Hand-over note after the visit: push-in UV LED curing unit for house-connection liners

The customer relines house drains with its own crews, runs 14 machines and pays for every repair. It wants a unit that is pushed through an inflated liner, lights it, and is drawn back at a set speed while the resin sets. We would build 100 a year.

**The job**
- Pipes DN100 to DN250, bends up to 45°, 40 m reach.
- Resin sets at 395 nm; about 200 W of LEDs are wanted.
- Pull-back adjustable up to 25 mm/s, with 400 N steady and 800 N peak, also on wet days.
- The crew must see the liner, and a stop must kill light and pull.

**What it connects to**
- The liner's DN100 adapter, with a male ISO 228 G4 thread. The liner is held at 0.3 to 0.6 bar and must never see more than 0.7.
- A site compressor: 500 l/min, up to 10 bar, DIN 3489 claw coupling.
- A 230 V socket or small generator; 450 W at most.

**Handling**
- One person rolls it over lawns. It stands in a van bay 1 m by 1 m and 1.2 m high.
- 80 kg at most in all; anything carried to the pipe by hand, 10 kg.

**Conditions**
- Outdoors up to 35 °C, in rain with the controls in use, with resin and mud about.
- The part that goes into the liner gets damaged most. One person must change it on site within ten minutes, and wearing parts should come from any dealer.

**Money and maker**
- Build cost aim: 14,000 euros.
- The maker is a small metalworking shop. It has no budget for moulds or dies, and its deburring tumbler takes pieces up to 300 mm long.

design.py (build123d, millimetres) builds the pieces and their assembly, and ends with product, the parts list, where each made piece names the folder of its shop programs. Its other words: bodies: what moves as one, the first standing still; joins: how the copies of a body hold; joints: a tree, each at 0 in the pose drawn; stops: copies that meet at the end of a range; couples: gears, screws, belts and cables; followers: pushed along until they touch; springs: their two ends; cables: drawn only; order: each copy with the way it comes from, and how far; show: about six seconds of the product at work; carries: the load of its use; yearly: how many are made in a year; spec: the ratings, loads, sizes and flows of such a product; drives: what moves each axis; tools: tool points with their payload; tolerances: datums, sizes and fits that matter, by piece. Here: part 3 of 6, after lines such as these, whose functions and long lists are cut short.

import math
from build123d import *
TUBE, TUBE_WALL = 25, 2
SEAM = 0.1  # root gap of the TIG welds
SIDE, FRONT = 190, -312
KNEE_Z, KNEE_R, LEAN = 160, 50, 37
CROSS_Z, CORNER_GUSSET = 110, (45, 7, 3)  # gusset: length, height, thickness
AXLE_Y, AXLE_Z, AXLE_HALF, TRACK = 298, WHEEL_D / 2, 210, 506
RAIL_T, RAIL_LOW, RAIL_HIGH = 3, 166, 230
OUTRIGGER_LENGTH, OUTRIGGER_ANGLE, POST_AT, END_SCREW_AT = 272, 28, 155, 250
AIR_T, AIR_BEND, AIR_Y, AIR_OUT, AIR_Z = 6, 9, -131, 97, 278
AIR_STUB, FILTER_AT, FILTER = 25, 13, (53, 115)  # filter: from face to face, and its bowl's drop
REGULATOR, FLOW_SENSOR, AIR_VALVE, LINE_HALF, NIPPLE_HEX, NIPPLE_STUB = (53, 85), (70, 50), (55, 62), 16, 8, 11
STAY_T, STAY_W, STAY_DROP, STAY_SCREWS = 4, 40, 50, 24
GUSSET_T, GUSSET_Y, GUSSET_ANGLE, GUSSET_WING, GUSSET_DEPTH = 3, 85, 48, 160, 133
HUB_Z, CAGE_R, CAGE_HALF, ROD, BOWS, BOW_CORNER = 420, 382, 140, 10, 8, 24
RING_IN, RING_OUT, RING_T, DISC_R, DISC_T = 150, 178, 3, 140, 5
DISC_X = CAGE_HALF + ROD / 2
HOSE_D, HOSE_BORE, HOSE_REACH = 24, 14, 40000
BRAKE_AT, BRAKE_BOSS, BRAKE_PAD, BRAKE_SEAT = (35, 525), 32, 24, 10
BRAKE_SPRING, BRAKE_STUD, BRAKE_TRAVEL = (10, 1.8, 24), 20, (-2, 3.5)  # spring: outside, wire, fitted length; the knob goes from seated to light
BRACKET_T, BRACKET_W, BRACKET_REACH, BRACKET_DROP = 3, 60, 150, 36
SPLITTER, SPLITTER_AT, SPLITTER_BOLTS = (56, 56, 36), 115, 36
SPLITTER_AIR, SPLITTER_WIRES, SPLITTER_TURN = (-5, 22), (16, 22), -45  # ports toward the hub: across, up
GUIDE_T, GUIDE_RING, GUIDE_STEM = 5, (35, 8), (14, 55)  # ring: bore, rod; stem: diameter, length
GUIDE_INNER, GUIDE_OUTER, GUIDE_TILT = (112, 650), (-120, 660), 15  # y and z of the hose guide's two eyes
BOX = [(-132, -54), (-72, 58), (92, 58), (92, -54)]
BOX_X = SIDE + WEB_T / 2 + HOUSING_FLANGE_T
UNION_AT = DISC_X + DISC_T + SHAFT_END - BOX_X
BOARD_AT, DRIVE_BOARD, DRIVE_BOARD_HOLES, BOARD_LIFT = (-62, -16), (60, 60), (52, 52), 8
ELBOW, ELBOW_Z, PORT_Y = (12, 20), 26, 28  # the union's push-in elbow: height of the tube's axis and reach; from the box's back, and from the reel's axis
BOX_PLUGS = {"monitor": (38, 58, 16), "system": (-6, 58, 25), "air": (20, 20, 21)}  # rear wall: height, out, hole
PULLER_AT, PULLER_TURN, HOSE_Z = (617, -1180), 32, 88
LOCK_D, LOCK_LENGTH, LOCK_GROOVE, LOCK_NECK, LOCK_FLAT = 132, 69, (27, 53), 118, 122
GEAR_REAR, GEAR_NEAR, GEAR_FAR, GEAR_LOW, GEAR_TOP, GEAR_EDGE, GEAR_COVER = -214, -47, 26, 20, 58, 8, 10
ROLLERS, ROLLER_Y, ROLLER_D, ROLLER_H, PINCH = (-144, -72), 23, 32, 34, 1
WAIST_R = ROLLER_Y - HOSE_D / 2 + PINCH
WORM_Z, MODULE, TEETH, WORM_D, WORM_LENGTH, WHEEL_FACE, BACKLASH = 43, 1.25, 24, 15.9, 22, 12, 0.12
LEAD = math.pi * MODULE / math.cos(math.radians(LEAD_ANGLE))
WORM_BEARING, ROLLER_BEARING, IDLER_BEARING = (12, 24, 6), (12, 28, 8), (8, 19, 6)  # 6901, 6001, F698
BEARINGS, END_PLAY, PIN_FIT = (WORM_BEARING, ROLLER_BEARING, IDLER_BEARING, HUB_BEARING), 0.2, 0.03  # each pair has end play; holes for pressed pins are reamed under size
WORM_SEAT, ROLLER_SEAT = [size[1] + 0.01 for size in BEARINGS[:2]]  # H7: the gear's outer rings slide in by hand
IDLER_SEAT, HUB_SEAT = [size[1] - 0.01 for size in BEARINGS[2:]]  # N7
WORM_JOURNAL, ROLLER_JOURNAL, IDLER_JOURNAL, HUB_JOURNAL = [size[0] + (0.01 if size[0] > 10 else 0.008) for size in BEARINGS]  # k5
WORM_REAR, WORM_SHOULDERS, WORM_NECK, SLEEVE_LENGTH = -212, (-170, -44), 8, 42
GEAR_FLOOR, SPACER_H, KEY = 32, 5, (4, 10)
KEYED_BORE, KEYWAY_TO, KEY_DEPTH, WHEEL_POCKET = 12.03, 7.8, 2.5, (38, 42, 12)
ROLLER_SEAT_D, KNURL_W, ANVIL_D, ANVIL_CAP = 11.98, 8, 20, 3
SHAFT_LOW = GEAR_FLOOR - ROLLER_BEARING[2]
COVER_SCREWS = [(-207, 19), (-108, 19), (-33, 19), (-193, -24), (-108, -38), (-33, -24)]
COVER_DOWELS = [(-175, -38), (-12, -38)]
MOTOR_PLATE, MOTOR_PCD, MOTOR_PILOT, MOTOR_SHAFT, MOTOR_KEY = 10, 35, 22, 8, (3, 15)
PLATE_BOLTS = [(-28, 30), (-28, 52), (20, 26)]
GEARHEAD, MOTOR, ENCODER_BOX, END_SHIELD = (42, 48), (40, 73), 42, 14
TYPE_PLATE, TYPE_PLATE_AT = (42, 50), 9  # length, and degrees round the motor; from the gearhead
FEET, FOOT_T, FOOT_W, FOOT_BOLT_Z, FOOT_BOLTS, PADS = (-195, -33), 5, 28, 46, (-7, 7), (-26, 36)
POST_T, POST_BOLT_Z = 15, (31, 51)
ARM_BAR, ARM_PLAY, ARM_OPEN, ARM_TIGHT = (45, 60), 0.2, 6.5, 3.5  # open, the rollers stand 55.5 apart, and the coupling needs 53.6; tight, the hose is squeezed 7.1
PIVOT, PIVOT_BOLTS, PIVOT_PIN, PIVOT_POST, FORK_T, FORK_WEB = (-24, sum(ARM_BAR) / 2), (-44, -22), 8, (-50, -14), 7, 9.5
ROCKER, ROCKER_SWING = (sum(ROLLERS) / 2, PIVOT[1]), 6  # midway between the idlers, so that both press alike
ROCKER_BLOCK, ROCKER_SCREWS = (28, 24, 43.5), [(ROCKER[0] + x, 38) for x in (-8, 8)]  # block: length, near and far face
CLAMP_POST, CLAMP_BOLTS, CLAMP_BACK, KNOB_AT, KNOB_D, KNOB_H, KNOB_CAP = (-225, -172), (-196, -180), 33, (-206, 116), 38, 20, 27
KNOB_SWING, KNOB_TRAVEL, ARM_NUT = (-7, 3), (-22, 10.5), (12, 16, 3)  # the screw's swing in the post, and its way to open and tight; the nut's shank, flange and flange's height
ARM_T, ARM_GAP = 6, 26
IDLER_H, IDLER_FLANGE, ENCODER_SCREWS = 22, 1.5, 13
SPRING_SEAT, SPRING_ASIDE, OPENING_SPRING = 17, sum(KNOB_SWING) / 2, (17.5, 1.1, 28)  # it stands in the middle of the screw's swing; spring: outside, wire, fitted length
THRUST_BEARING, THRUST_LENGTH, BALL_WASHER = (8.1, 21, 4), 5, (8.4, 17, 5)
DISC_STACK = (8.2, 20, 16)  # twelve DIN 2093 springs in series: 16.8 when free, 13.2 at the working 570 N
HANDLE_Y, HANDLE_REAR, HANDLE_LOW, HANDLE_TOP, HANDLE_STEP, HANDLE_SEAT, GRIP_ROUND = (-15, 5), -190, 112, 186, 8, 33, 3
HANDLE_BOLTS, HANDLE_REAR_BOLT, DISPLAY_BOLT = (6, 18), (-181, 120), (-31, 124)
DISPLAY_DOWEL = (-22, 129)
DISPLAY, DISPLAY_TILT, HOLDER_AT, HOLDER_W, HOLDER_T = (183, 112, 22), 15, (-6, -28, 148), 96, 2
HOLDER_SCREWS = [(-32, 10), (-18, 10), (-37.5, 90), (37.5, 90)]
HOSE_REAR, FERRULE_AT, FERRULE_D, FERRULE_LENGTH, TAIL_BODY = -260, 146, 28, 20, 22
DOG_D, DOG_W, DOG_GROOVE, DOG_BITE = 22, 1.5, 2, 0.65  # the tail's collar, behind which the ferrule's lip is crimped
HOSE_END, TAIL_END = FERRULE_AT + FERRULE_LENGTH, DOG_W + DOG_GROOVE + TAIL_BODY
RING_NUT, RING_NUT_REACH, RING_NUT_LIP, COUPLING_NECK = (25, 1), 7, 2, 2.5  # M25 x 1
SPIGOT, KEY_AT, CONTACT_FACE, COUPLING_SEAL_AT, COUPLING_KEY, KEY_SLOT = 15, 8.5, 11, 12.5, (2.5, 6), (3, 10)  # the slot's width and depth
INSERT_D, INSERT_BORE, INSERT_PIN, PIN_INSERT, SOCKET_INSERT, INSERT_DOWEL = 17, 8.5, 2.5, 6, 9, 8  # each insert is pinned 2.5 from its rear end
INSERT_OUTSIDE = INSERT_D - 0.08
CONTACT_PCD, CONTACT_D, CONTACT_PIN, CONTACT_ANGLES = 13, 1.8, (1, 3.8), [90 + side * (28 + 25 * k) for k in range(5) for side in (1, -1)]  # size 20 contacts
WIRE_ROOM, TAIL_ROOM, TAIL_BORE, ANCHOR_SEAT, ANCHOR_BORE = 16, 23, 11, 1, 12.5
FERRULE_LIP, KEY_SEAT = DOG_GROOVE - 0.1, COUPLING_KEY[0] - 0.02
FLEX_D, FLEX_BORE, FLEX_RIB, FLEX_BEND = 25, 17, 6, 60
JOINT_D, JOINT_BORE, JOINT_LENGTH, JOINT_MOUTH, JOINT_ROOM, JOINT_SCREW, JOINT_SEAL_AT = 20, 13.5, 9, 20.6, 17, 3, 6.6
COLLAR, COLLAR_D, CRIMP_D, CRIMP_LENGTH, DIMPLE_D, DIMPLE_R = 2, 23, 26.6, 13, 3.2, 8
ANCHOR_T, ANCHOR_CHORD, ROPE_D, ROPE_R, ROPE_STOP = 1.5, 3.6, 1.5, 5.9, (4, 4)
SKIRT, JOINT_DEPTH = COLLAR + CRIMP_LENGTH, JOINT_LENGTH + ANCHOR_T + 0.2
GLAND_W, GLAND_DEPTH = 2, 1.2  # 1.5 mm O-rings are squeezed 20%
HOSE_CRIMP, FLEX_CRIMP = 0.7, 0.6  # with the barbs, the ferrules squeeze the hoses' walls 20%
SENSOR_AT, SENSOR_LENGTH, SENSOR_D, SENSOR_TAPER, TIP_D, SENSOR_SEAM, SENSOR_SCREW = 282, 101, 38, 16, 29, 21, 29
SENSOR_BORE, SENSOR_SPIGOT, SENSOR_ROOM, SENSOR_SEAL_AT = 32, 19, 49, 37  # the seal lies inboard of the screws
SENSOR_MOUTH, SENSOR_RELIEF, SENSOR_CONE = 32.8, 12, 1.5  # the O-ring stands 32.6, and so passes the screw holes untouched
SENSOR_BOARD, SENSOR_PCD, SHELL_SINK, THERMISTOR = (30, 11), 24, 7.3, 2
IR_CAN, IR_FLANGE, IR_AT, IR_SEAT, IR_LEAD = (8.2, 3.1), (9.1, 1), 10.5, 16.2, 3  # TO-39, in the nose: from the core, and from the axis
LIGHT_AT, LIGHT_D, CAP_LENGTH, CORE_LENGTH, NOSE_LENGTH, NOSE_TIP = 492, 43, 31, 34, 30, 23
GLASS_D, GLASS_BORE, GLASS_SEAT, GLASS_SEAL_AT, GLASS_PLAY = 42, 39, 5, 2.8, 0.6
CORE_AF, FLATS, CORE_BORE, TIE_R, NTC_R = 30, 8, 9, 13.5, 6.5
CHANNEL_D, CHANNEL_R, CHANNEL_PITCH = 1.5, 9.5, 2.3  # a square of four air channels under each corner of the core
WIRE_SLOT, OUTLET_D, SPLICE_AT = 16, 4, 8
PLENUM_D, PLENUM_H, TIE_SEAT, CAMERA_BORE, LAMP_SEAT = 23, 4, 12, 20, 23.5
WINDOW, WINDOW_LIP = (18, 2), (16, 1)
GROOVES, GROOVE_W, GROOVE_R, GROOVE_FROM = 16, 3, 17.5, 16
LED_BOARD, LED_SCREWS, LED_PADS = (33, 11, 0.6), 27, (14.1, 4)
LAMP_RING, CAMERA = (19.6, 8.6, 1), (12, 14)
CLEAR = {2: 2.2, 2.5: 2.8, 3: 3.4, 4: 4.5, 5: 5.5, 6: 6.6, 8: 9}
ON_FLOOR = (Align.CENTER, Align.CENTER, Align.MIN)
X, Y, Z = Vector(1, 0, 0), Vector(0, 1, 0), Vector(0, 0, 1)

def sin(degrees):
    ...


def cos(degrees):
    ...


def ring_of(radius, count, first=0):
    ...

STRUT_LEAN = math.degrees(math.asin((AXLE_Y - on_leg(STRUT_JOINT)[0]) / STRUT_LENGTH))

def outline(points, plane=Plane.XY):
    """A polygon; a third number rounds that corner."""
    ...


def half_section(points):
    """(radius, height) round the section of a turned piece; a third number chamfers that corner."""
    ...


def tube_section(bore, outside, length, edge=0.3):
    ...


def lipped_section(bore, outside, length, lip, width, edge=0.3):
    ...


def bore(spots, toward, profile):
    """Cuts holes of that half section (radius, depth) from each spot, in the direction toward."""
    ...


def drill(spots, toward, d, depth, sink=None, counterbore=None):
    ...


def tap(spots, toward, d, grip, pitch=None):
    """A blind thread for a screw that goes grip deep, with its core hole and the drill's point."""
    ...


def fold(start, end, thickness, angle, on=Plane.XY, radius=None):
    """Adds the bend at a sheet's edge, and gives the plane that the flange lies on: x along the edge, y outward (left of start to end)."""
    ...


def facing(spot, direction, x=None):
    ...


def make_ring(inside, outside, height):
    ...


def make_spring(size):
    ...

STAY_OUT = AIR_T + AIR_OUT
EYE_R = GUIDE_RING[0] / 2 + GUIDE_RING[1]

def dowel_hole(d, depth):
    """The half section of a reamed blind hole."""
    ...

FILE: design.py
def make_gear_cover():
    with BuildPart() as cover:
        extrude(outline([(GEAR_REAR, GEAR_NEAR, 3), (-0.5, GEAR_NEAR, 3), (-0.5, GEAR_FAR - 0.5, 3), (GEAR_REAR, GEAR_FAR - 0.5, 3)]), GEAR_COVER)
        drill([(x, -ROLLER_Y, 0) for x in ROLLERS], Z, 18, GEAR_COVER, counterbore=(ROLLER_SEAT, ROLLER_BEARING[2] + END_PLAY))
        drill([(x, y, GEAR_COVER) for x, y in COVER_SCREWS], -Z, CLEAR[4], GEAR_COVER, sink=9)
        drill([(x, y, 0) for x, y in COVER_DOWELS], Z, 4.02, GEAR_COVER)
    return cover.part


WHEEL_PITCH_R = LEAD * TEETH / (2 * math.pi)
WORM_TIP, WORM_ROOT = WORM_D / 2 + MODULE, WORM_D / 2 - 1.25 * MODULE
GROOVE_FLOOR = LEAD / 2 + BACKLASH - 2.5 * MODULE * math.tan(math.radians(20))


WORM_SOCKET, WORM_SLOT = (MOTOR_SHAFT + 0.1, 16), (MOTOR_KEY[0] + 0.1, 12)


def worm_section():
    journal, neck, (rear, front) = WORM_JOURNAL / 2, WORM_ROOT - 0.2, WORM_SHOULDERS
    profile = [(0, WORM_REAR), (journal - 0.1, WORM_REAR, 0.5), (journal - 0.1, rear - 8), (journal, rear - 7), (journal, rear), (7.5, rear)]
    for middle in ROLLERS:
        a, b = middle - WORM_LENGTH / 2, middle + WORM_LENGTH / 2
        profile += [(7.5, a - WORM_NECK), (neck, a - WORM_NECK), (neck, a), (WORM_TIP, a), (WORM_TIP, b), (neck, b), (neck, b + WORM_NECK), (7.5, b + WORM_NECK)]
    profile += [(7.5, front), (journal, front), (journal, front + WORM_BEARING[2], 0.5), (0, front + WORM_BEARING[2])]
    return half_section(profile)


def make_worm():
    """Two right-hand worms on one shaft; the slot in its socket takes the motor shaft's key"""
    flank = GROOVE_FLOOR / 2 + (WORM_TIP + 0.2 - WORM_ROOT) * math.tan(math.radians(20))
    groove = outline([(WORM_ROOT, -GROOVE_FLOOR / 2), (WORM_TIP + 0.2, -flank), (WORM_TIP + 0.2, flank), (WORM_ROOT, GROOVE_FLOOR / 2)], Plane.XZ)
    turn = Solid.sweep(groove, Edge.make_helix(LEAD, LEAD, WORM_D / 2), is_frenet=True)
    with BuildPart() as worm:
        revolve(worm_section(), Axis.Z)
        for middle in ROLLERS:
            for k in range(-3, 4):
                add(Pos(0, 0, middle + (k - 0.75) * LEAD) * turn, mode=Mode.SUBTRACT)
        bore([(0, 0, WORM_REAR)], Z, [(WORM_SOCKET[0] / 2, 0), (WORM_SOCKET[0] / 2, WORM_SOCKET[1]), (0, WORM_SOCKET[1] + 1.5)])
        with Locations((0, 0, WORM_REAR)):
            Box(14, *WORM_SLOT, align=ON_FLOOR, mode=Mode.SUBTRACT)
    return worm.part


def keyway():
    """DIN 6885 keyway of a 12 mm bore, toward +x."""
    return outline([(0, -KEY[0] / 2), (KEYWAY_TO, -KEY[0] / 2), (KEYWAY_TO, KEY[0] / 2), (0, KEY[0] / 2)])


THROAT_R, WHEEL_R = WORM_D / 2 - MODULE, WHEEL_PITCH_R + 1.5 * MODULE


def tooth_gap(z):
    """The gap's section at z from the wheel's middle: it wraps round the worm, so that the flanks touch along a line."""
    pitch_r, wrap, rise = WHEEL_PITCH_R, math.asin(2 * z / WORM_D), LEAD / (2 * math.pi)
    root = ROLLER_Y - math.sqrt((WORM_TIP + 0.25 * MODULE) ** 2 - z ** 2)
    tip = min(ROLLER_Y - math.sqrt(max(THROAT_R ** 2 - z ** 2, 0)), WHEEL_R) + 0.25
    involute = lambda angle: math.tan(angle) - angle
    flanks = []
    for side in (-1, 1):
        pressure = math.atan(math.tan(math.radians(20)) * math.cos(wrap) + side * rise * math.sin(wrap) / (WORM_D / 2))
        base_r, half = pitch_r * math.cos(pressure), LEAD / 4 + BACKLASH / 2 - WORM_D / 2 * (1 - math.cos(wrap)) * math.tan(pressure)
        angle = lambda r: (rise * wrap + side * half) / pitch_r + side * (involute(math.acos(min(base_r / r, 1))) - involute(pressure))
        flanks.append([(r * math.cos(angle(r)), r * math.sin(angle(r)), z) for r in (root + (tip - root) * k / 4 for k in range(5))])
    with BuildLine() as gap:
        for flank in flanks:
            Spline(*flank)
        for end in (0, -1):
            Line(flanks[0][end], flanks[1][end])
    return gap.wire()


def make_worm_wheel():
    """A bought throated wheel; at the rated pull its flanks bear about 220 MPa, half of what the bronze stands"""
    gap = Solid.make_loft([tooth_gap(k * (WHEEL_FACE + 0.6) / 6) for k in range(-3, 4)])
    with BuildPart() as wheel:
        Cylinder(WHEEL_R, WHEEL_FACE, align=ON_FLOOR)
        with Locations((0, 0, WHEEL_FACE / 2)):
            Torus(ROLLER_Y, THROAT_R, mode=Mode.SUBTRACT)
            with PolarLocations(0, TEETH, 180 / TEETH):
                add(gap, mode=Mode.SUBTRACT)
        Hole(KEYED_BORE / 2)
        extrude(keyway(), WHEEL_FACE, mode=Mode.SUBTRACT)
    return wheel.part


KEY_HEIGHTS = (WORM_Z, HOSE_Z)
ROLLER_TOP = HOSE_Z + ROLLER_H / 2


def make_roller_shaft():
    """z = 0 is its lower end; it is tight only under its two bearings"""
    slim, journal = ROLLER_SEAT_D / 2, ROLLER_BEARING[2]
    r, collar, top = ROLLER_JOURNAL / 2, (WORM_Z + WHEEL_FACE / 2 - SHAFT_LOW, GEAR_TOP - SHAFT_LOW), ROLLER_TOP - SHAFT_LOW - 0.5
    with BuildPart() as shaft:
        revolve(half_section([(0, 0), (r, 0, 0.5), (r, journal), (slim, journal + 1), (slim, collar[0]), (8, collar[0]), (8, collar[1]),
                              (r, collar[1]), (r, collar[1] + journal), (slim, collar[1] + journal + 1), (slim, top, 0.5), (0, top)]), Axis.Z)
        with BuildSketch(Plane.YZ.offset(ROLLER_BEARING[0] / 2 - KEY_DEPTH)):
            with Locations(*[(0, z - SHAFT_LOW) for z in KEY_HEIGHTS]):
                SlotOverall(KEY[1], KEY[0], rotation=90)
        extrude(amount=3, mode=Mode.SUBTRACT)
        tap([(0, 0, top)], -Z, 4, 7.5)
    return shaft.part


def make_shaft_spacer():
    with BuildPart() as spacer:
        revolve(tube_section(ROLLER_BEARING[0] + 0.1, 16, SPACER_H), Axis.Z)
    return spacer.part


def hose_groove():
    """The section of the waist that grips the hose."""
    with BuildSketch(Plane.XZ) as groove:
        with Locations((WAIST_R + HOSE_D / 2, 0)):
            Circle(HOSE_D / 2)
    return groove.sketch


def make_drive_roller():
    """Only the middle of its waist is knurled, where it runs within 6% of the hose's speed and doesn't file the cover"""
    with BuildPart() as roller:
        revolve(Pos(0, 0, -ROLLER_H / 2) * tube_section(KEYED_BORE, ROLLER_D, ROLLER_H, 0.5), Axis.Z)
        revolve(hose_groove(), Axis.Z, mode=Mode.SUBTRACT)
        extrude(keyway(), ROLLER_H / 2, both=True, mode=Mode.SUBTRACT)
    return roller.part


def make_roller_cap():
    with BuildPart() as cap:
        revolve(half_section([(CLEAR[4] / 2, 0), (10, 0), (10, 4, 1), (4.5, 4), (CLEAR[4] / 2, 4 - (9 - CLEAR[4]) / 2)]), Axis.Z)
    return cap.part


def make_bearing_sleeve():
    """Locates a worm bearing, and pilots the airlock or the motor plate"""
    with BuildPart() as sleeve:
        revolve(tube_section(19, WORM_BEARING[1] - 0.06, SLEEVE_LENGTH, 0.5), Axis.Z)
    return sleeve.part


def make_motor_plate():
    """z runs along the worm from the motor's face; x and y are the unit's y and z."""
    with BuildPart() as plate:
        extrude(outline([(-35, -23, 5), (25.5, -23, 5), (25.5, 23, 5), (-35, 23, 5)]), MOTOR_PLATE)
        drill([(0, 0, 0)], Z, MOTOR_PILOT, MOTOR_PLATE)
        drill([(0, 0, MOTOR_PLATE)], -Z, WORM_BEARING[1], 4)
        drill([(x, y, MOTOR_PLATE) for x, y in ring_of(MOTOR_PCD / 2, 4, 45)], -Z, CLEAR[4], MOTOR_PLATE, sink=9)
        drill([(y, z - WORM_Z, 0) for y, z in PLATE_BOLTS], Z, CLEAR[4], MOTOR_PLATE)
    return plate.part


def make_gearhead():
    d, length = GEARHEAD
    with BuildPart() as head:
        revolve(half_section([(4.05, 2), (MOTOR_PILOT / 2 - 0.02, 2, 0.3), (MOTOR_PILOT / 2 - 0.02, 0), (d / 2, 0, 0.5), (d / 2, -14), (d / 2 - 0.5, -14.5), (d / 2, -15), (d / 2, -length, 0.5), (4.05, -length)]), Axis.Z)
        drill([(x, y, 0) for x, y in ring_of(MOTOR_PCD / 2, 4, 45)], -Z, 4, 9)
    return head.part


def make_motor():
    """With its encoder and terminal box at the rear; x and y are the unit's y and z."""
    d, length = MOTOR
    start = -GEARHEAD[1]
    with BuildPart() as motor:
        revolve(half_section([(4.05, start), (d / 2 + 1, start), (d / 2 + 1, start - 4), (d / 2, start - 4), (d / 2, start - length), (0, start - length), (0, start - 60.1), (10.5, start - 60.1), (10.5, start - 29.9), (4.05, start - 29.9)]), Axis.Z)
        add(Pos(0, 0, start - length + END_SHIELD) * make_ring(d - 1.6, d + 1, 1.5), mode=Mode.SUBTRACT)
        with BuildSketch(Plane.XY.offset(start - length)):
            RectangleRounded(44, 44, 8)
        extrude(amount=-ENCODER_BOX)
        drill([(-9, 3, start - length - ENCODER_BOX)], Z, 16, 10)
    return motor.part


def make_type_plate():
    (length, degrees), r, start = TYPE_PLATE, MOTOR[0] / 2, -GEARHEAD[1] - TYPE_PLATE_AT
    with BuildPart() as plate:
        revolve(Rot(0, 0, 180 - degrees / 2) * half_section([(r, start), (r + 0.5, start), (r + 0.5, start - length), (r, start - length)]), Axis.Z, degrees)
    return plate.part


def make_motor_shaft():
    rotor = -GEARHEAD[1] - 30
    with BuildPart() as shaft:
        revolve(half_section([(0, rotor - 30), (10, rotor - 30), (10, rotor), (MOTOR_SHAFT / 2, rotor), (MOTOR_SHAFT / 2, 25, 0.5), (0, 25)]), Axis.Z)
        with BuildSketch(Plane.XZ):  # DIN 6885 key
            with Locations((0, 15.5)):
                SlotOverall(MOTOR_KEY[1], MOTOR_KEY[0], rotation=90)
        extrude(amount=MOTOR_SHAFT / 2 + 1.2)
    return shaft.part


def make_foot_bracket():
    """x runs along the hose; z = 0 is its underside."""
    half, radius = FOOT_W / 2, 1.5 * FOOT_T
    edge = GEAR_NEAR + radius
    with BuildPart() as bracket:
        extrude(outline([(-half, edge), (half, edge), (half, 48, 6), (-half, 48, 6)]), FOOT_T)
        with Locations(*[(0, y) for y in PADS]):
            Hole(4 / 2)  # M4
        wall = fold((half, edge), (-half, edge), FOOT_T, 90, radius=radius)
        extrude(outline([(0, 0), (FOOT_W, 0), (FOOT_W, 33.5, 4), (0, 33.5, 4)], wall), FOOT_T)
        drill([(x, GEAR_NEAR, FOOT_BOLT_Z - GEAR_LOW + FOOT_T) for x in FOOT_BOLTS], -Y, CLEAR[5], FOOT_T)
    return bracket.part


def make_rubber_foot():
    with BuildPart() as foot:
        revolve(half_section([(0, FOOT_T - GEAR_LOW), (7.5, FOOT_T - GEAR_LOW, 1), (10, 0), (2, 0), (2, FOOT_T - 0.5), (0, FOOT_T - 0.5)]), Axis.Z)
    return foot.part


def make_distributor():
    """Passive distributor for the leads of display, idler encoder and home switch."""
    with BuildPart() as block:
        with BuildSketch():
            with Locations((7, 0)):
                RectangleRounded(52, 17, 3)
            with Locations(*[(x, 0) for x in FOOT_BOLTS]):
                Circle(CLEAR[5] / 2, mode=Mode.SUBTRACT)
        extrude(amount=14)
    return block.part


GAP_LOW, GAP_HIGH = HOSE_Z - ARM_GAP / 2, HOSE_Z + ARM_GAP / 2


def make_pivot_post():
    """Its fork takes the arm bar"""
    back, web, tip, low, high = GEAR_FAR + POST_T, GEAR_FAR + FORK_WEB, ARM_BAR[1] + 1, GAP_LOW - FORK_T, GAP_HIGH + FORK_T
    with BuildPart() as post:
        extrude(outline([(GEAR_FAR, 24), (back, 24), (back, low, 7.5), (tip, low, 2), (tip, GAP_LOW), (web, GAP_LOW, 7.5), (web, GAP_HIGH, 7.5), (tip, GAP_HIGH), (tip, high, 2), (GEAR_FAR, high, 5)],
                        Plane.YZ.offset(PIVOT_POST[0])), PIVOT_POST[1] - PIVOT_POST[0])
        drill([(x, GEAR_FAR, z) for x in PIVOT_BOLTS for z in POST_BOLT_Z], Y, CLEAR[5], POST_T)
        drill([(*PIVOT, high)], -Z, PIVOT_PIN - PIN_FIT, high - low)
    return post.part


def make_clamp_post():
    """The knob's spherical washer bears on its head, and the opening spring sits in its back"""
    foot, face = GEAR_FAR + POST_T, HANDLE_Y[1]
    with BuildPart() as post:
        extrude(outline([(GEAR_FAR, 24), (foot, 24), (foot, 60, 3), (CLAMP_BACK, 72, 8), (CLAMP_BACK, 131, 3), (face, 131, 3), (face, 102, 3), (18, 102, 8), (GEAR_FAR, 70, 8)], Plane.YZ.offset(CLAMP_POST[0])),
                CLAMP_POST[1] - CLAMP_POST[0])
        drill([(x, GEAR_FAR, z) for x in CLAMP_BOLTS for z in POST_BOLT_Z], Y, CLEAR[5], POST_T)
        with BuildSketch(Plane.XZ.offset(-face)):  # the screw swings with the arm
            with Locations((KNOB_AT[0] + SPRING_ASIDE, KNOB_AT[1])):
                SlotCenterToCenter(KNOB_SWING[1] - KNOB_SWING[0], 9)
        extrude(amount=face - CLAMP_BACK, mode=Mode.SUBTRACT)
        drill([(KNOB_AT[0] + SPRING_ASIDE, CLAMP_BACK, KNOB_AT[1])], -Y, OPENING_SPRING[0] + 3.5, CLAMP_BACK - SPRING_SEAT)
        tap([(HANDLE_REAR_BOLT[0], face, HANDLE_REAR_BOLT[1])], Y, 6, 12)
    return post.part


def make_arm_plate():
    """The rocker's cheeks: one under and one over the idlers"""
    near, knee, far, rear, front = ROLLER_Y - 12, ROLLER_Y + 13, ARM_BAR[1] + 1, ROLLERS[0] - 20, ROLLERS[1] + 14
    with BuildPart() as plate:
        extrude(outline([(rear, near, 8), (front, near, 10), (front, knee, 10), (ROCKER[0] + 10, far, 10), (ROCKER[0] - 10, far, 10), (rear, knee, 8)]), ARM_T)
        with Locations(*[(x, ROLLER_Y) for x in ROLLERS]):
            Hole(IDLER_SEAT / 2)
        with Locations(ROCKER):
            Hole((PIVOT_PIN - PIN_FIT) / 2)
        with Locations(*ROCKER_SCREWS):
            Hole(CLEAR[5] / 2)
        with Locations(*[(ROLLERS[0] + way * ENCODER_SCREWS, ROLLER_Y) for way in (-1, 1)]):
            Hole(3 / 2)  # M3
    return plate.part


def make_rocker_block():
    """Spaces the rocker's cheeks; its corners stop on the arm bar"""
    length, near, far = ROCKER_BLOCK
    rear, front = ROCKER[0] - length / 2, ROCKER[0] + length / 2
    with BuildPart() as block:
        extrude(outline([(rear, near, 4), (front, near, 4), (front, far), (rear, far)]), ARM_GAP)
        with Locations(*ROCKER_SCREWS):
            Hole(5 / 2)  # M5 from both ends
    return block.part


def make_arm_bar():
    """The swing arm carries the rocker, and the knob's screw pulls its tail; 570 N there bend it with 70 MPa"""
    low, high, top, front = GAP_LOW + ARM_PLAY, GAP_HIGH - ARM_PLAY, KNOB_AT[1] + 10, PIVOT[0] + 8
    with BuildPart() as bar:
        extrude(outline([(front, low), (front, high), (-184, high, 10), (-194, top, 5), (-220, top, 6), (-220, 100, 10), (-185, low, 20)], Plane.XZ.offset(-ARM_BAR[0])), ARM_BAR[0] - ARM_BAR[1])
        drill([(*PIVOT, low), (*ROCKER, low)], Z, PIVOT_PIN + 0.03, high - low)
        drill([(KNOB_AT[0], ARM_BAR[0], KNOB_AT[1])], Y, ARM_NUT[0], ARM_BAR[1] - ARM_BAR[0])
    return bar.part


def make_arm_nut():
    """The knob's greased M8 thread runs in bronze; z = 0 bears on the arm's back"""
    (shank, flange, height), length = ARM_NUT, ARM_BAR[1] - ARM_BAR[0]
    r = (shank + PIN_FIT) / 2
    with BuildPart() as nut:
        revolve(half_section([(4, -length), (r, -length, 0.5), (r, 0), (flange / 2, 0), (flange / 2, height, 0.5), (4, height)]), Axis.Z)
    return nut.part


def make_idler():
    """Its upper journal is long enough to drive the distance encoder"""
    r, half, shoulder = IDLER_JOURNAL / 2, IDLER_H / 2, (ARM_GAP - END_PLAY) / 2 - IDLER_FLANGE
    low, top = -shoulder - IDLER_BEARING[2], ARM_GAP / 2 + ARM_T
    with BuildPart() as idler:
        revolve(half_section([(0, low), (r, low, 0.4), (r, -shoulder), (5, -shoulder), (5, -half), (ROLLER_D / 2, -half, 0.4), (ROLLER_D / 2, half, 0.4), (5, half), (5, shoulder), (r, shoulder),
                              (r, top, 0.4), (3, top), (3, top + 7, 0.4), (0, top + 7)]), Axis.Z)
        revolve(hose_groove(), Axis.Z, mode=Mode.SUBTRACT)
    return idler.part


def make_encoder():
    """Magnetic kit encoder over the idler's journal"""
    with BuildPart() as encoder:
        Cylinder(9.5, 12, align=ON_FLOOR)
        with BuildSketch():
            SlotCenterToCenter(2 * ENCODER_SCREWS, 8)
            with Locations(*[(way * ENCODER_SCREWS, 0) for way in (-1, 1)]):
                Circle(CLEAR[3] / 2, mode=Mode.SUBTRACT)
        extrude(amount=3)
        drill([(0, 0, 0)], Z, 9, 8)
    return encoder.part


def make_thrust_sleeve():
    """Between the disc springs and the spherical washer"""
    with BuildPart() as sleeve:
        revolve(tube_section(8.2, THRUST_BEARING[1] - 1, THRUST_LENGTH, 0.5), Axis.Z)
    return sleeve.part


def make_disc_stack():
    """The clamp's pressure spring; its discs are drawn as one piece"""
    (inside, outside, length), discs = DISC_STACK, 12
    zigzag = lambda r, step: [(r + step * (k % 2), length * k / discs) for k in range(discs + 1)]
    with BuildPart() as stack:
        revolve(half_section([*zigzag(outside / 2, -1), (inside / 2, length), (inside / 2, 0)]), Axis.Z)
    return stack.part


def make_opening_spring():
    return make_spring(OPENING_SPRING)


def make_handle():
    """Carries the unit, and ties the clamp post to the airlock."""
    near, far = HANDLE_Y
    foot = LOCK_FLAT + 10
    with BuildPart() as handle:
        with BuildSketch(Plane.XZ.offset(-near)):
            add(outline([(HANDLE_REAR, HANDLE_LOW, 3), (-12, HANDLE_LOW, 3), (-12, LOCK_FLAT, 4), (24, LOCK_FLAT), (24, foot, 2), (-20, foot, 6), (-20, HANDLE_TOP, 12),
                         (HANDLE_REAR + 18, HANDLE_TOP, 2), (HANDLE_REAR + 18, HANDLE_TOP - HANDLE_STEP, 3.5), (HANDLE_REAR, HANDLE_TOP - HANDLE_STEP, 14)]))
            add(outline([(HANDLE_REAR + 18, HANDLE_LOW + 12, 6), (-44, HANDLE_LOW + 12, 6), (-44, HANDLE_TOP - 20, 6), (HANDLE_REAR + 18, HANDLE_TOP - 20, 6)]), mode=Mode.SUBTRACT)
        extrude(amount=near - far)
        window = [face.inner_wires()[0] for face in handle.faces().filter_by(Axis.Y)]
        fillet([edge for wire in window for edge in wire.edges()], GRIP_ROUND)
        drill([(x, (near + far) / 2, LOCK_FLAT) for x in HANDLE_BOLTS], Z, CLEAR[5], foot - LOCK_FLAT)
        drill([(HANDLE_REAR_BOLT[0], near, HANDLE_REAR_BOLT[1])], Y, CLEAR[6], far - near, counterbore=(10.5, 7))
        drill([(DISPLAY_BOLT[0], near, DISPLAY_BOLT[1])], Y, 6, far - near)  # M6
        bore([(DISPLAY_DOWEL[0], near, DISPLAY_DOWEL[1])], Y, dowel_hole(4 - PIN_FIT, 7))
    return handle.part


HOLDER = Plane(HOLDER_AT, x_dir=X, z_dir=(0, -cos(DISPLAY_TILT), sin(DISPLAY_TILT)))
BLOCK_TONGUE = 6

def make_display_block():
    on_holder = lambda up, behind: tuple(HOLDER.from_local_coords((0, up, -behind)))[1:]
    face, low = HANDLE_Y[0], DISPLAY_BOLT[1] - 14
    front, back = on_holder(-11, 0), on_holder(-11, BLOCK_TONGUE)
    with BuildPart() as block:
        extrude(outline([(face, low), (face, back[1]), (*back, 3.5), on_holder(18, BLOCK_TONGUE), on_holder(18, 0), (*front, 3.5), (face - 26, front[1]), (face - 26, low)], Plane.YZ.offset(DISPLAY_BOLT[0])), 14, both=True)
        drill([(DISPLAY_BOLT[0], face - 26, DISPLAY_BOLT[1])], Y, CLEAR[6], 26, counterbore=(11, 12))
        bore([(DISPLAY_DOWEL[0], face, DISPLAY_DOWEL[1])], -Y, dowel_hole(4.02, 7))
        drill([HOLDER.from_local_coords(spot) for spot in HOLDER_SCREWS[:2]], -HOLDER.z_dir, CLEAR[4], BLOCK_TONGUE)
    return block.part


def make_display_holder():
    half, height, depth = HOLDER_W / 2, DISPLAY[1] - 2 * HOLDER_T + 1, DISPLAY[2] - 2 * HOLDER_T + 1
    with BuildPart() as holder:
        extrude(outline([(-half, 0), (half, 0), (half, height), (-half, height)]), HOLDER_T)
        with Locations(*HOLDER_SCREWS):
            Hole(CLEAR[4] / 2)
        top = fold((-half, height), (half, height), HOLDER_T, 90)
        extrude(outline([(0, 0), (HOLDER_W, 0), (HOLDER_W, depth + 3, 3), (0, depth + 3, 3)], top), HOLDER_T)
        ledge = fold((half, 0), (-half, 0), HOLDER_T, 90)
        extrude(outline([(0, 0), (HOLDER_W, 0), (HOLDER_W, depth), (0, depth)], ledge), HOLDER_T)
        lip = fold((0, depth), (HOLDER_W, depth), HOLDER_T, 90, on=ledge)
        extrude(outline([(0, 0), (HOLDER_W, 0), (HOLDER_W, 14, 3), (HOLDER_W / 2, 14, 2), (HOLDER_W / 2, 9, 2), (0, 9, 3)], lip), HOLDER_T)
    return holder.part


DISPLAY_MIDDLE, DISPLAY_PANE = (DISPLAY[1] + 1) / 2 - HOLDER_T, (DISPLAY[0] - 18, DISPLAY[1] - 26)


def make_display():
    with BuildPart() as display:
        with BuildSketch():
            RectangleRounded(*DISPLAY[:2], 12)
        extrude(amount=DISPLAY[2])
        fillet(display.edges().filter_by(Plane.XY), 3)
        with Locations((0, 7, DISPLAY[2])):
            Box(*DISPLAY_PANE, 2, mode=Mode.SUBTRACT)
        drill([(x, y - DISPLAY_MIDDLE, 0) for x, y in HOLDER_SCREWS], Z, 4, 10)
    return display.part


# ================================================================ head; z runs forward along the hose
def make_hose_ferrule():
    """Drawn as crimped; its lip locks behind the tail's collar, so that both faces of the hose carry the pull."""
    with BuildPart() as ferrule:
        revolve(lipped_section(HOSE_D - 2 * HOSE_CRIMP, FERRULE_D, FERRULE_LENGTH + DOG_W + FERRULE_LIP, DOG_D - 2 * DOG_BITE, FERRULE_LIP), Axis.Z)
    return ferrule.part


def barbs(r, start, step, count):
    """The saw-toothed outline of a hose barb, from its root toward its tip."""
    return [point for k in range(count) for point in ((r - 0.4, start + k * step), (r - 0.4, start + (k + 0.4) * step), (r + 0.3, start + (k + 0.4) * step))] + [(r - 0.4, start + count * step)]


JOINT_WAYS = [Vector(x, y) for x, y in ring_of(1, 3, 90)]


def joint_bore(face, way):
    """The half section of the bore that takes a nipple, from its floor to the face; the mouth is wider, so that the O-ring passes the screw holes uncut."""
    floor, cone = face + way * JOINT_DEPTH, face + way * (JOINT_SCREW + 1.7)
    return [(JOINT_ROOM / 2, floor), (JOINT_D / 2, floor), (JOINT_D / 2, cone + way * 0.7), (JOINT_MOUTH / 2, cone), (JOINT_MOUTH / 2, face, 0.3)]


def joint_threads(face, way, ways=JOINT_WAYS):
    """M3, for the three set screws that hold a nipple; together they shear at about 4 kN."""
    for out in ways:
        drill([Z * (face + way * JOINT_SCREW) + out * JOINT_BORE / 2], out, 3, LIGHT_D / 2)


def make_hose_tail():
    """The hose's half of the head coupling, with the O-ring and the seat of the socket insert; z = 0 is the hose's end."""
    r, thread, neck, body = FERRULE_D / 2, RING_NUT[0] / 2, DOG_D / 2 - DOG_BITE - 0.1, DOG_W + DOG_GROOVE
    relief, floor, seat, room = [TAIL_END - depth for depth in (RING_NUT_REACH + 1, SPIGOT + 0.2, CONTACT_FACE + SOCKET_INSERT, TAIL_ROOM)]
    with BuildPart() as tail:
        revolve(half_section([(TAIL_BORE / 2, -FERRULE_LENGTH), *barbs(HOSE_BORE / 2, 0, -5, 4)[::-1], (DOG_D / 2, 0), (DOG_D / 2, DOG_W), (neck, DOG_W), (neck, body), (r, body), (r, relief, 0.5),
                              (thread - 0.8, relief), (thread - 0.8, relief + 2), (thread, relief + 2), (thread, TAIL_END, 0.7), (JOINT_D / 2, TAIL_END, 0.5), (JOINT_D / 2, floor),
                              (INSERT_D / 2, floor), (INSERT_D / 2, seat), (WIRE_ROOM / 2, seat), (WIRE_ROOM / 2, room), (TAIL_BORE / 2, room - 1.5)]), Axis.Z)
        with Locations((0, 0, TAIL_END - COUPLING_SEAL_AT)):  # the O-ring lies beyond the key's slot
            Cylinder(JOINT_D / 2 + GLAND_DEPTH, GLAND_W, mode=Mode.SUBTRACT)
        with Locations((0, thread, TAIL_END)):  # the key's slot
            Box(KEY_SLOT[0], 8, 2 * KEY_SLOT[1], mode=Mode.SUBTRACT)
        drill([(0, 0, seat + INSERT_PIN)], Y, KEY_SEAT, r)
    return tail.part


CONTACTS = [ring_of(CONTACT_PCD / 2, 1, angle)[0] for angle in CONTACT_ANGLES]


def contact_insert(length):
    """Ten contacts stand round an air way of 57 mm2, as much as the core's channels have; z = 0 is its rear end"""
    with BuildPart() as insert:
        revolve(tube_section(INSERT_BORE, INSERT_OUTSIDE, length), Axis.Z)
        drill([(x, y, 0) for x, y in CONTACTS], Z, CONTACT_D, length)
        drill([(0, 0, INSERT_PIN)], Y, COUPLING_KEY[0], INSERT_D / 2)
    return insert.part


def make_pin_insert():
    """The key holds it in the spigot, which shrouds its pins"""
    return contact_insert(PIN_INSERT)


def make_socket_insert():
    """Pinned in the tail; its nose enters the spigot"""
    return contact_insert(SOCKET_INSERT)


def make_pin_contact():
    """Its barbed body is pressed into the insert, and the pin lies under z = 0"""
    (d, length), body = CONTACT_PIN, CONTACT_D / 2 + 0.02
    with BuildPart() as contact:
        revolve(half_section([(0, -length), (d / 2, -length, 0.3), (d / 2, 0), (body, 0), (body, PIN_INSERT), (0, PIN_INSERT)]), Axis.Z)
    return contact.part


def make_socket_contact():
    """Its spring fingers are drawn as a plain bore"""
    d, length = CONTACT_PIN
    with BuildPart() as contact:
        Cylinder(CONTACT_D / 2 + 0.02, SOCKET_INSERT, align=ON_FLOOR)
        drill([(0, 0, SOCKET_INSERT)], -Z, d, length + 0.7, sink=d + 0.4)
    return contact.part


def make_ring_nut():
    """Knurled; it draws the head's nipple into the tail without turning it. z = 0 is the tail's face."""
    r, (d, pitch), end = FERRULE_D / 2, RING_NUT, COLLAR + RING_NUT_LIP
    with BuildPart() as nut:
        revolve(half_section([(d / 2, -RING_NUT_REACH), (r, -RING_NUT_REACH, 0.3), (r, end, 0.5), (9.25, end), (9.25, COLLAR), ((d - pitch) / 2, COLLAR), ((d - pitch) / 2, 0), (d / 2, 0)]), Axis.Z)
    return nut.part


def nipple_section(spigot, neck=0):
    """z = 0 is the face that seats; the barb points to +z."""
    r, root = JOINT_D / 2 - 0.03, COLLAR + neck
    return half_section([(JOINT_BORE / 2, -spigot), (r, -spigot, 0.5), (r, 0), (COLLAR_D / 2, 0), (COLLAR_D / 2, COLLAR), *[(9, COLLAR), (9, root)] * (neck > 0),
                         *barbs(FLEX_BORE / 2, root, 5, 3), (JOINT_BORE / 2, root + 15)])


def make_coupling_nipple():
    """The head's half of the coupling: its neck carries the ring nut, and its key stands in sight before the nut"""
    seat = SPIGOT - CONTACT_FACE + PIN_INSERT
    with BuildPart() as nipple:
        revolve(nipple_section(SPIGOT, COUPLING_NECK), Axis.Z)
        bore([(0, 0, -SPIGOT)], Z, [(INSERT_D / 2 + 0.3, 0), (INSERT_D / 2, 0.3), (INSERT_D / 2, seat), (WIRE_ROOM / 2, seat), (WIRE_ROOM / 2, SPIGOT + ANCHOR_SEAT), (0, SPIGOT + ANCHOR_SEAT)])
        drill([(0, 0, -KEY_AT)], Y, KEY_SEAT, JOINT_D)
    return nipple.part


DIMPLE_DEPTH = JOINT_D / 2 - DIMPLE_R - 0.28


def make_flex_nipple():
    """The set screws seat in its three dimples"""
    with BuildPart() as nipple:
        revolve(nipple_section(JOINT_LENGTH), Axis.Z)
        revolve(ring_groove(JOINT_D / 2, -JOINT_SEAL_AT), Axis.Z, mode=Mode.SUBTRACT)
        for out in JOINT_WAYS:
            bore([out * JOINT_D / 2 - Z * JOINT_SCREW], -out, [(DIMPLE_D / 2, 0), (DIMPLE_D / 2, DIMPLE_DEPTH), (0, DIMPLE_DEPTH + 0.3 * DIMPLE_D)])
    return nipple.part


def rope_anchor(inside, outside):
    """Slips sideways on the tension rope, behind its swaged stop."""
    with BuildPart() as ring:
        with BuildSketch():
            Circle(inside / 2)
            split(bisect_by=Plane.XZ.offset(ANCHOR_CHORD), keep=Keep.BOTTOM)
        opening = extrude(amount=ANCHOR_T, mode=Mode.PRIVATE)
        Cylinder(outside / 2, ANCHOR_T, align=ON_FLOOR)
        add(opening, mode=Mode.SUBTRACT)
        with BuildSketch():
            with Locations((0, -ROPE_R - 3)):
                SlotCenterToCenter(6, ROPE_D + 0.2, rotation=90)
        extrude(amount=ANCHOR_T, mode=Mode.SUBTRACT)
    return ring.part


def make_anchor_ring():
    """It lies on the nipple's end, and the socket shuts it in"""
    return rope_anchor(JOINT_BORE, JOINT_D - 0.4)


def make_coupling_anchor():
    """It lies on a shoulder in the coupling's nipple, behind the pin insert"""
    return rope_anchor(ANCHOR_BORE, WIRE_ROOM - 0.3)


def make_flex(length):
    """The spiral spring shows as ribs between the ferrules."""
    ribs = int((length - 2 * CRIMP_LENGTH - 2) / FLEX_RIB)
    with BuildPart() as flex:
        add(make_ring(FLEX_BORE, FLEX_D, length))
        with BuildSketch(Plane.XZ):
            with Locations(*[(FLEX_D / 2 + 1.6, length / 2 + (k - (ribs - 1) / 2) * FLEX_RIB) for k in range(ribs)]):
                Circle(2.4)
        revolve(axis=Axis.Z, mode=Mode.SUBTRACT)
    return flex.part


def make_flex_ferrule():
    """Drawn as crimped."""
    with BuildPart() as ferrule:
        revolve(tube_section(FLEX_D - 2 * FLEX_CRIMP, CRIMP_D, CRIMP_LENGTH), Axis.Z)
    return ferrule.part


def socket(mouth, way):
    """The half section of the skirt and bore that take a flexible section, from the bore's floor to the mouth."""
    skirt = CRIMP_D / 2 + 0.2
    return [*joint_bore(mouth + way * SKIRT, way), (skirt, mouth + way * SKIRT), (skirt, mouth, 0.3)]


def ring_groove(r, middle):
    """For a 1.5 mm O-ring in a bore of that radius"""
    floor, low, high = r - GLAND_DEPTH, middle - GLAND_W / 2, middle + GLAND_W / 2
    return outline([(floor, low), (r + 1, low), (r + 1, high), (floor, high)], Plane.XZ)


SENSOR_SCREW_WAYS = [Vector(x, y) for x, y in ring_of(1, 3, -90)]


def make_sensor_cap():
    """Its spigot is stepped like the shell's bore, so that the screws draw the shell over no gap"""
    r, land, spigot, step, end = SENSOR_D / 2, SENSOR_MOUTH / 2 - 0.03, SENSOR_BORE / 2 - 0.03, SENSOR_SEAM + SENSOR_RELIEF - 0.5, SENSOR_SEAM + SENSOR_SPIGOT
    with BuildPart() as cap:
        revolve(half_section([*socket(0, 1), (TIP_D / 2, 0), (r - 1.5, SENSOR_TAPER / 2), (r, SENSOR_TAPER), (r, SENSOR_SEAM), (land, SENSOR_SEAM), (land, step), (spigot, step + 0.4),
                              (spigot, end, 0.5), (JOINT_ROOM / 2, end)]), Axis.Z)
        joint_threads(SKIRT, 1)
        revolve(ring_groove(SENSOR_BORE / 2, SENSOR_SEAL_AT), Axis.Z, mode=Mode.SUBTRACT)
        for way in SENSOR_SCREW_WAYS:
            tap([Z * SENSOR_SCREW + way * land], -way, 3, 3.9)
        tap([(x, y, end) for x, y in ring_of(SENSOR_PCD / 2, 2)], -Z, 2, 4)
    return cap.part


def make_sensor_shell():
    """z = 0 is the seam; beyond the screw holes a 15 degree cone leads the O-ring into its bore."""
    r, mouth, end = SENSOR_D / 2, SENSOR_MOUTH / 2, SENSOR_LENGTH - SENSOR_SEAM
    with BuildPart() as shell:
        revolve(half_section([(mouth, 0, 0.5), (mouth, SENSOR_RELIEF), (SENSOR_BORE / 2, SENSOR_RELIEF + SENSOR_CONE), (SENSOR_BORE / 2, SENSOR_ROOM), (JOINT_ROOM / 2, SENSOR_ROOM), *socket(end, -1),
                              (TIP_D / 2, end), (r - 1.5, end - SENSOR_TAPER / 2), (r, end - SENSOR_TAPER), (r, 0)]), Axis.Z)
        for way in SENSOR_SCREW_WAYS:
            drill([Z * (SENSOR_SCREW - SENSOR_SEAM) + way * r], -way, CLEAR[3], 5, sink=SHELL_SINK)
        joint_threads(end - SKIRT, -1)
    return shell.part


def make_liner_thermometer():
    """The head cures backward, so from the nose it sees liner that the LEDs have just passed; z = 0 is its base"""
    (can, height), (flange, thick) = IR_CAN, IR_FLANGE
    with BuildPart() as thermometer:
        revolve(half_section([(0, 0), (flange / 2, 0), (flange / 2, thick), (can / 2, thick), (can / 2, thick + height, 0.4), (0, thick + height)]), Axis.Z)
    return thermometer.part


def make_sensor_board():
    """Feeds the camera, reads both thermometers and talks RS-485 up the hose"""
    with BuildPart() as board:
        with BuildSketch():
            Circle(SENSOR_BOARD[0] / 2)
            Circle(SENSOR_BOARD[1] / 2, mode=Mode.SUBTRACT)
            with PolarLocations(SENSOR_PCD / 2, 2):
                Circle(CLEAR[2] / 2, mode=Mode.SUBTRACT)
        extrude(amount=1.6)
    return board.part


CORNER = 180 / FLATS
TIES, OUTLETS = ring_of(TIE_R, 4, CORNER), ring_of(TIE_R, 4, CORNER + 45)


def dome_grooves(start):
    with BuildSketch(Plane.XY.offset(start)) as grooves:
        with PolarLocations(GROOVE_R + 4, GROOVES, 180 / GROOVES):
            SlotCenterToCenter(8, GROOVE_W)
    return grooves.sketch


def light_cap_section(length, tip):
    """The outside of both domes: z = 0 bears on the core, and the spigot carries the glass."""
    r, spigot, crown = LIGHT_D / 2, GLASS_BORE / 2 - 0.15, GLASS_SEAT + 3
    rise, drop = length - crown, r - tip / 2
    with BuildSketch(Plane.XZ) as section:
        with BuildLine():
            Polyline((tip / 2, length), (0, length), (0, 0), (spigot - 0.5, 0), (spigot, 0.5), (spigot, GLASS_SEAT), (r, GLASS_SEAT), (r, crown))
            RadiusArc((r, crown), (tip / 2, length), -(rise ** 2 + drop ** 2) / (2 * drop))
        make_face()
    return section.sketch


def make_rear_cap():
    """It points backward; its slots lead the LED boards' wires to the middle."""
    with BuildPart() as cap:
        revolve(light_cap_section(CAP_LENGTH, TIP_D), Axis.Z)
        revolve(half_section([(0, 0), (PLENUM_D / 2, 0), (PLENUM_D / 2, PLENUM_H), (JOINT_ROOM / 2, PLENUM_H), *socket(CAP_LENGTH, -1)[:-1], (CRIMP_D / 2 + 0.2, CAP_LENGTH), (0, CAP_LENGTH)]), Axis.Z, mode=Mode.SUBTRACT)
        revolve(ring_groove(GLASS_BORE / 2, GLASS_SEAL_AT), Axis.Z, mode=Mode.SUBTRACT)
        extrude(dome_grooves(GROOVE_FROM), CAP_LENGTH, mode=Mode.SUBTRACT)
        with BuildSketch():
            with PolarLocations(WIRE_SLOT - 4, FLATS):
                SlotCenterToCenter(8, 3)
        extrude(amount=PLENUM_H, mode=Mode.SUBTRACT)
        tap([(x, -y, 0) for x, y in TIES], Z, 2.5, 4)
        joint_threads(CAP_LENGTH - SKIRT, -1, [-out for out in JOINT_WAYS])
    return cap.part


def make_core():
    # the boards lie on thermal paste, and the air through core and caps takes their heat
    with BuildPart() as core:
        with BuildSketch():
            RegularPolygon(CORE_AF / 2, FLATS, major_radius=False, rotation=CORNER)
            Circle(CORE_BORE / 2, mode=Mode.SUBTRACT)
            with PolarLocations(CHANNEL_R, FLATS, CORNER):
                with GridLocations(CHANNEL_PITCH, CHANNEL_PITCH, 2, 2):
                    Circle(CHANNEL_D / 2, mode=Mode.SUBTRACT)
            with Locations(*TIES):
                Circle(CLEAR[2.5] / 2, mode=Mode.SUBTRACT)
        extrude(amount=CORE_LENGTH)
        bore([(NTC_R, 0, 0)], Z, [(THERMISTOR / 2 + 0.05, 0), (THERMISTOR / 2 + 0.05, 14), (0, 14.4)])
        for x, y in ring_of(CORE_AF / 2, FLATS):
            tap([(x, y, (CORE_LENGTH + way * LED_SCREWS) / 2) for way in (-1, 1)], (-x, -y, 0), 2, 4.5)
    return core.part


def make_led_board():
    with BuildPart() as board:
        with BuildSketch():
            Rectangle(*LED_BOARD[:2])
            with Locations(*[(way * LED_SCREWS / 2, 0) for way in (-1, 1)]):
                Circle(CLEAR[2] / 2, mode=Mode.SUBTRACT)
        extrude(amount=LED_BOARD[2])
    return board.part


def make_nose():
    """Holds the camera behind its window, which the air inside presses on a lip; the cooling air leaves by four holes round it."""
    room, seat, lip = CAMERA_BORE / 2, WINDOW[0] / 2 + 0.05, NOSE_LENGTH - WINDOW_LIP[1]
    with BuildPart() as nose:
        revolve(light_cap_section(NOSE_LENGTH, NOSE_TIP), Axis.Z)
        revolve(half_section([(0, 0), (PLENUM_D / 2, 0), (PLENUM_D / 2, PLENUM_H), (room, PLENUM_H), (room, LAMP_SEAT), (seat, LAMP_SEAT), (seat, lip), (WINDOW_LIP[0] / 2, lip), (WINDOW_LIP[0] / 2, NOSE_LENGTH), (0, NOSE_LENGTH)]), Axis.Z, mode=Mode.SUBTRACT)
        revolve(ring_groove(GLASS_BORE / 2, GLASS_SEAL_AT), Axis.Z, mode=Mode.SUBTRACT)
        extrude(dome_grooves(GROOVE_FROM), NOSE_LENGTH, mode=Mode.SUBTRACT)
        with BuildSketch():
            with PolarLocations(TIE_R - 3, 4, CORNER + 45):
                SlotCenterToCenter(6, OUTLET_D + 1)
        extrude(amount=PLENUM_H, mode=Mode.SUBTRACT)
        drill([(x, y, 0) for x, y in OUTLETS], Z, OUTLET_D, NOSE_LENGTH)
        drill([(x, y, NOSE_LENGTH) for x, y in TIES], -Z, CLEAR[2.5], NOSE_LENGTH, counterbore=(5, NOSE_LENGTH - TIE_SEAT))
        drill([(0, LIGHT_D / 2, IR_AT)], -Y, IR_LEAD, LIGHT_D / 2, counterbore=(IR_FLANGE[0] + 0.1, LIGHT_D / 2 - IR_SEAT))  # the liner thermometer's seat; its lead is potted in the hole
    return nose.part


HOLDER_END, LAMP_LEAD = LAMP_SEAT - LAMP_RING[2] - 0.3, ring_of(8, 1, CORNER)[0]
IR_GROOVE_R, IR_GROOVE_END = 8.7, IR_AT + 2


def make_camera_holder():
    """Stands on the core, just clear of the lamp ring, and is cemented into the nose"""
    r, floor = CAMERA_BORE / 2 - 0.05, HOLDER_END - CAMERA[1]
    with BuildPart() as holder:
        revolve(half_section([(4, 0), (6.5, 0), (6.5, PLENUM_H + 1), (r, PLENUM_H + 1), (r, HOLDER_END, 0.3), (CAMERA[0] / 2 + 0.05, HOLDER_END), (CAMERA[0] / 2 + 0.05, floor), (4, floor)]), Axis.Z)
        drill([(*LAMP_LEAD, HOLDER_END)], -Z, 2, HOLDER_END - PLENUM_H - 1)
        for angle in (CORNER, 90):  # the lamp ring's lead, and the liner thermometer's
            with BuildSketch(Plane.XY.rotated((0, 0, angle))):
                with Locations((5, 0)):
                    Rectangle(6, 3)
            extrude(amount=PLENUM_H, mode=Mode.SUBTRACT)
        with BuildSketch():
            with Locations((0, IR_GROOVE_R + 2)):
                SlotCenterToCenter(4, IR_LEAD, rotation=90)
        extrude(amount=IR_GROOVE_END, mode=Mode.SUBTRACT)
    return holder.part


def make_camera():
    with BuildPart() as camera:
        revolve(half_section([(0, 0), (CAMERA[0] / 2, 0, 0.3), (CAMERA[0] / 2, CAMERA[1]), (4, CAMERA[1]), (4, CAMERA[1] + 4.5, 0.5), (0, CAMERA[1] + 4.5)]), Axis.Z)
    return camera.part


def make_lamp_ring():
    """Six white LEDs round the lens"""
    return make_ring(LAMP_RING[1], LAMP_RING[0], LAMP_RING[2])


def make_window():
    with BuildPart() as window:
        Cylinder(WINDOW[0] / 2, WINDOW[1], align=ON_FLOOR)
    return window.part


# ================================================================ places
def across(x, y=0, z=0):
    """For a plate in a side frame, or a part of the reel: its x and y are the trolley's y and z."""
    return facing((x, y, z), X, Y)


def at(place, x=0, y=0, z=0):
    return tuple(round(v, 3) for v in (place * Pos(x, y, z)).position)


def toward(place, x=0, y=0, z=0):
    return tuple(round(v, 6) for v in ((place * Pos(x, y, z)).position - place.position).normalized())


def on_run(points, k):
    """Round a smooth run of cable, at one of its points."""
    before, here, after = [Vector(*point) for point in points[k - 1:k + 2]]
    way = (here - before).normalized() + (after - here).normalized()
    return facing(here, way, way.cross(Z))


FLIP = Rot(180, 0, 0)
SIDES = (1, -1)
UP_LEG, UP_STRUT, OUTWARD = Vector(0, sin(LEAN), cos(LEAN)), Vector(0, -sin(STRUT_LEAN), cos(STRUT_LEAN)), Vector(cos(OUTRIGGER_ANGLE), sin(OUTRIGGER_ANGLE), 0)
OUTRIGGER = Pos(SIDE, FRONT, CROSS_Z) * Rot(0, 0, OUTRIGGER_ANGLE)
POST = OUTRIGGER * Pos(POST_AT, 0, 0)
TUBE_ROOTS = [((side * SIDE, FRONT, CROSS_Z), way) for side, way in ((1, -X), (-1, X), (1, OUTWARD))]
STUBS = [facing((side * AXLE_HALF, AXLE_Y, AXLE_Z), X * side, Y) for side in SIDES]
WHEELS = [stub * Pos(0, 0, TRACK / 2 - AXLE_HALF) for stub in STUBS]
AIR_INLET = facing((-SIDE - RAIL_T / 2 - AIR_T - AIR_OUT, AIR_Y + AIR_BEND, AIR_Z), -Y, -X)
REEL = across(0, 0, HUB_Z) * Rot(0, 0, SPLITTER_TURN)
SHAFT = REEL * Pos(0, 0, DISC_X + DISC_T)
SPLIT = REEL * facing((0, -BRACKET_DROP, DISC_X - SPLITTER_AT), Y, Z)
HOSE_ROOT = SPLIT * facing((0, -SPLITTER[1] / 2, SPLITTER[2] / 2), -Y, X)
SPLIT_AIR, SPLIT_WIRES = [SPLIT * facing((SPLITTER[0] / 2, *port), X, Y) for port in (SPLITTER_AIR, SPLITTER_WIRES)]
SAFETY = SPLIT * facing((-SPLITTER[0] / 2, 0, SPLITTER[2] / 2), -X, Y)
GUIDE_X = -SIDE + TUBE / 2 + GUSSET_T
EYES = [facing((GUIDE_X + GUIDE_T + GUIDE_STEM[1] + SEAM + EYE_R, *GUIDE_INNER), (0, -cos(GUIDE_TILT), sin(GUIDE_TILT)), X), facing((GUIDE_X + GUIDE_T / 2, *GUIDE_OUTER), -Y, X)]
BRAKE = across(DISC_X + DISC_T, *BRAKE_AT)
BRAKE_TIP = BRAKE_SEAT + BRAKE_SPRING[2]
AIR_FILTER = AIR_INLET * Pos(0, 0, -FILTER_AT - FILTER[0])
REGULATOR_AT = AIR_FILTER * Pos(0, 0, -NIPPLE_HEX - REGULATOR[0])
FLOW_AT = REGULATOR_AT * Pos(0, 0, -NIPPLE_HEX - FLOW_SENSOR[0])
VALVE_AT = FLOW_AT * Pos(0, 0, -NIPPLE_HEX - AIR_VALVE[0])
STAY = facing(at(FLOW_AT, -STAY_OUT, LINE_HALF + STAY_T, FLOW_SENSOR[0] / 2), Z, -X)
SWITCH = across(BOX_X, 0, HUB_Z)
UNION = SWITCH * Pos(0, 0, UNION_AT)
AIR_ELBOW = SWITCH * facing((0, PORT_Y, ELBOW_Z), Y, X)
DRIVE = SWITCH * Pos(*BOARD_AT, BOARD_LIFT)
PLUGS = {name: SWITCH * facing((BOX[2][0], height, out), X, Y) for name, (height, out, _) in BOX_PLUGS.items()}
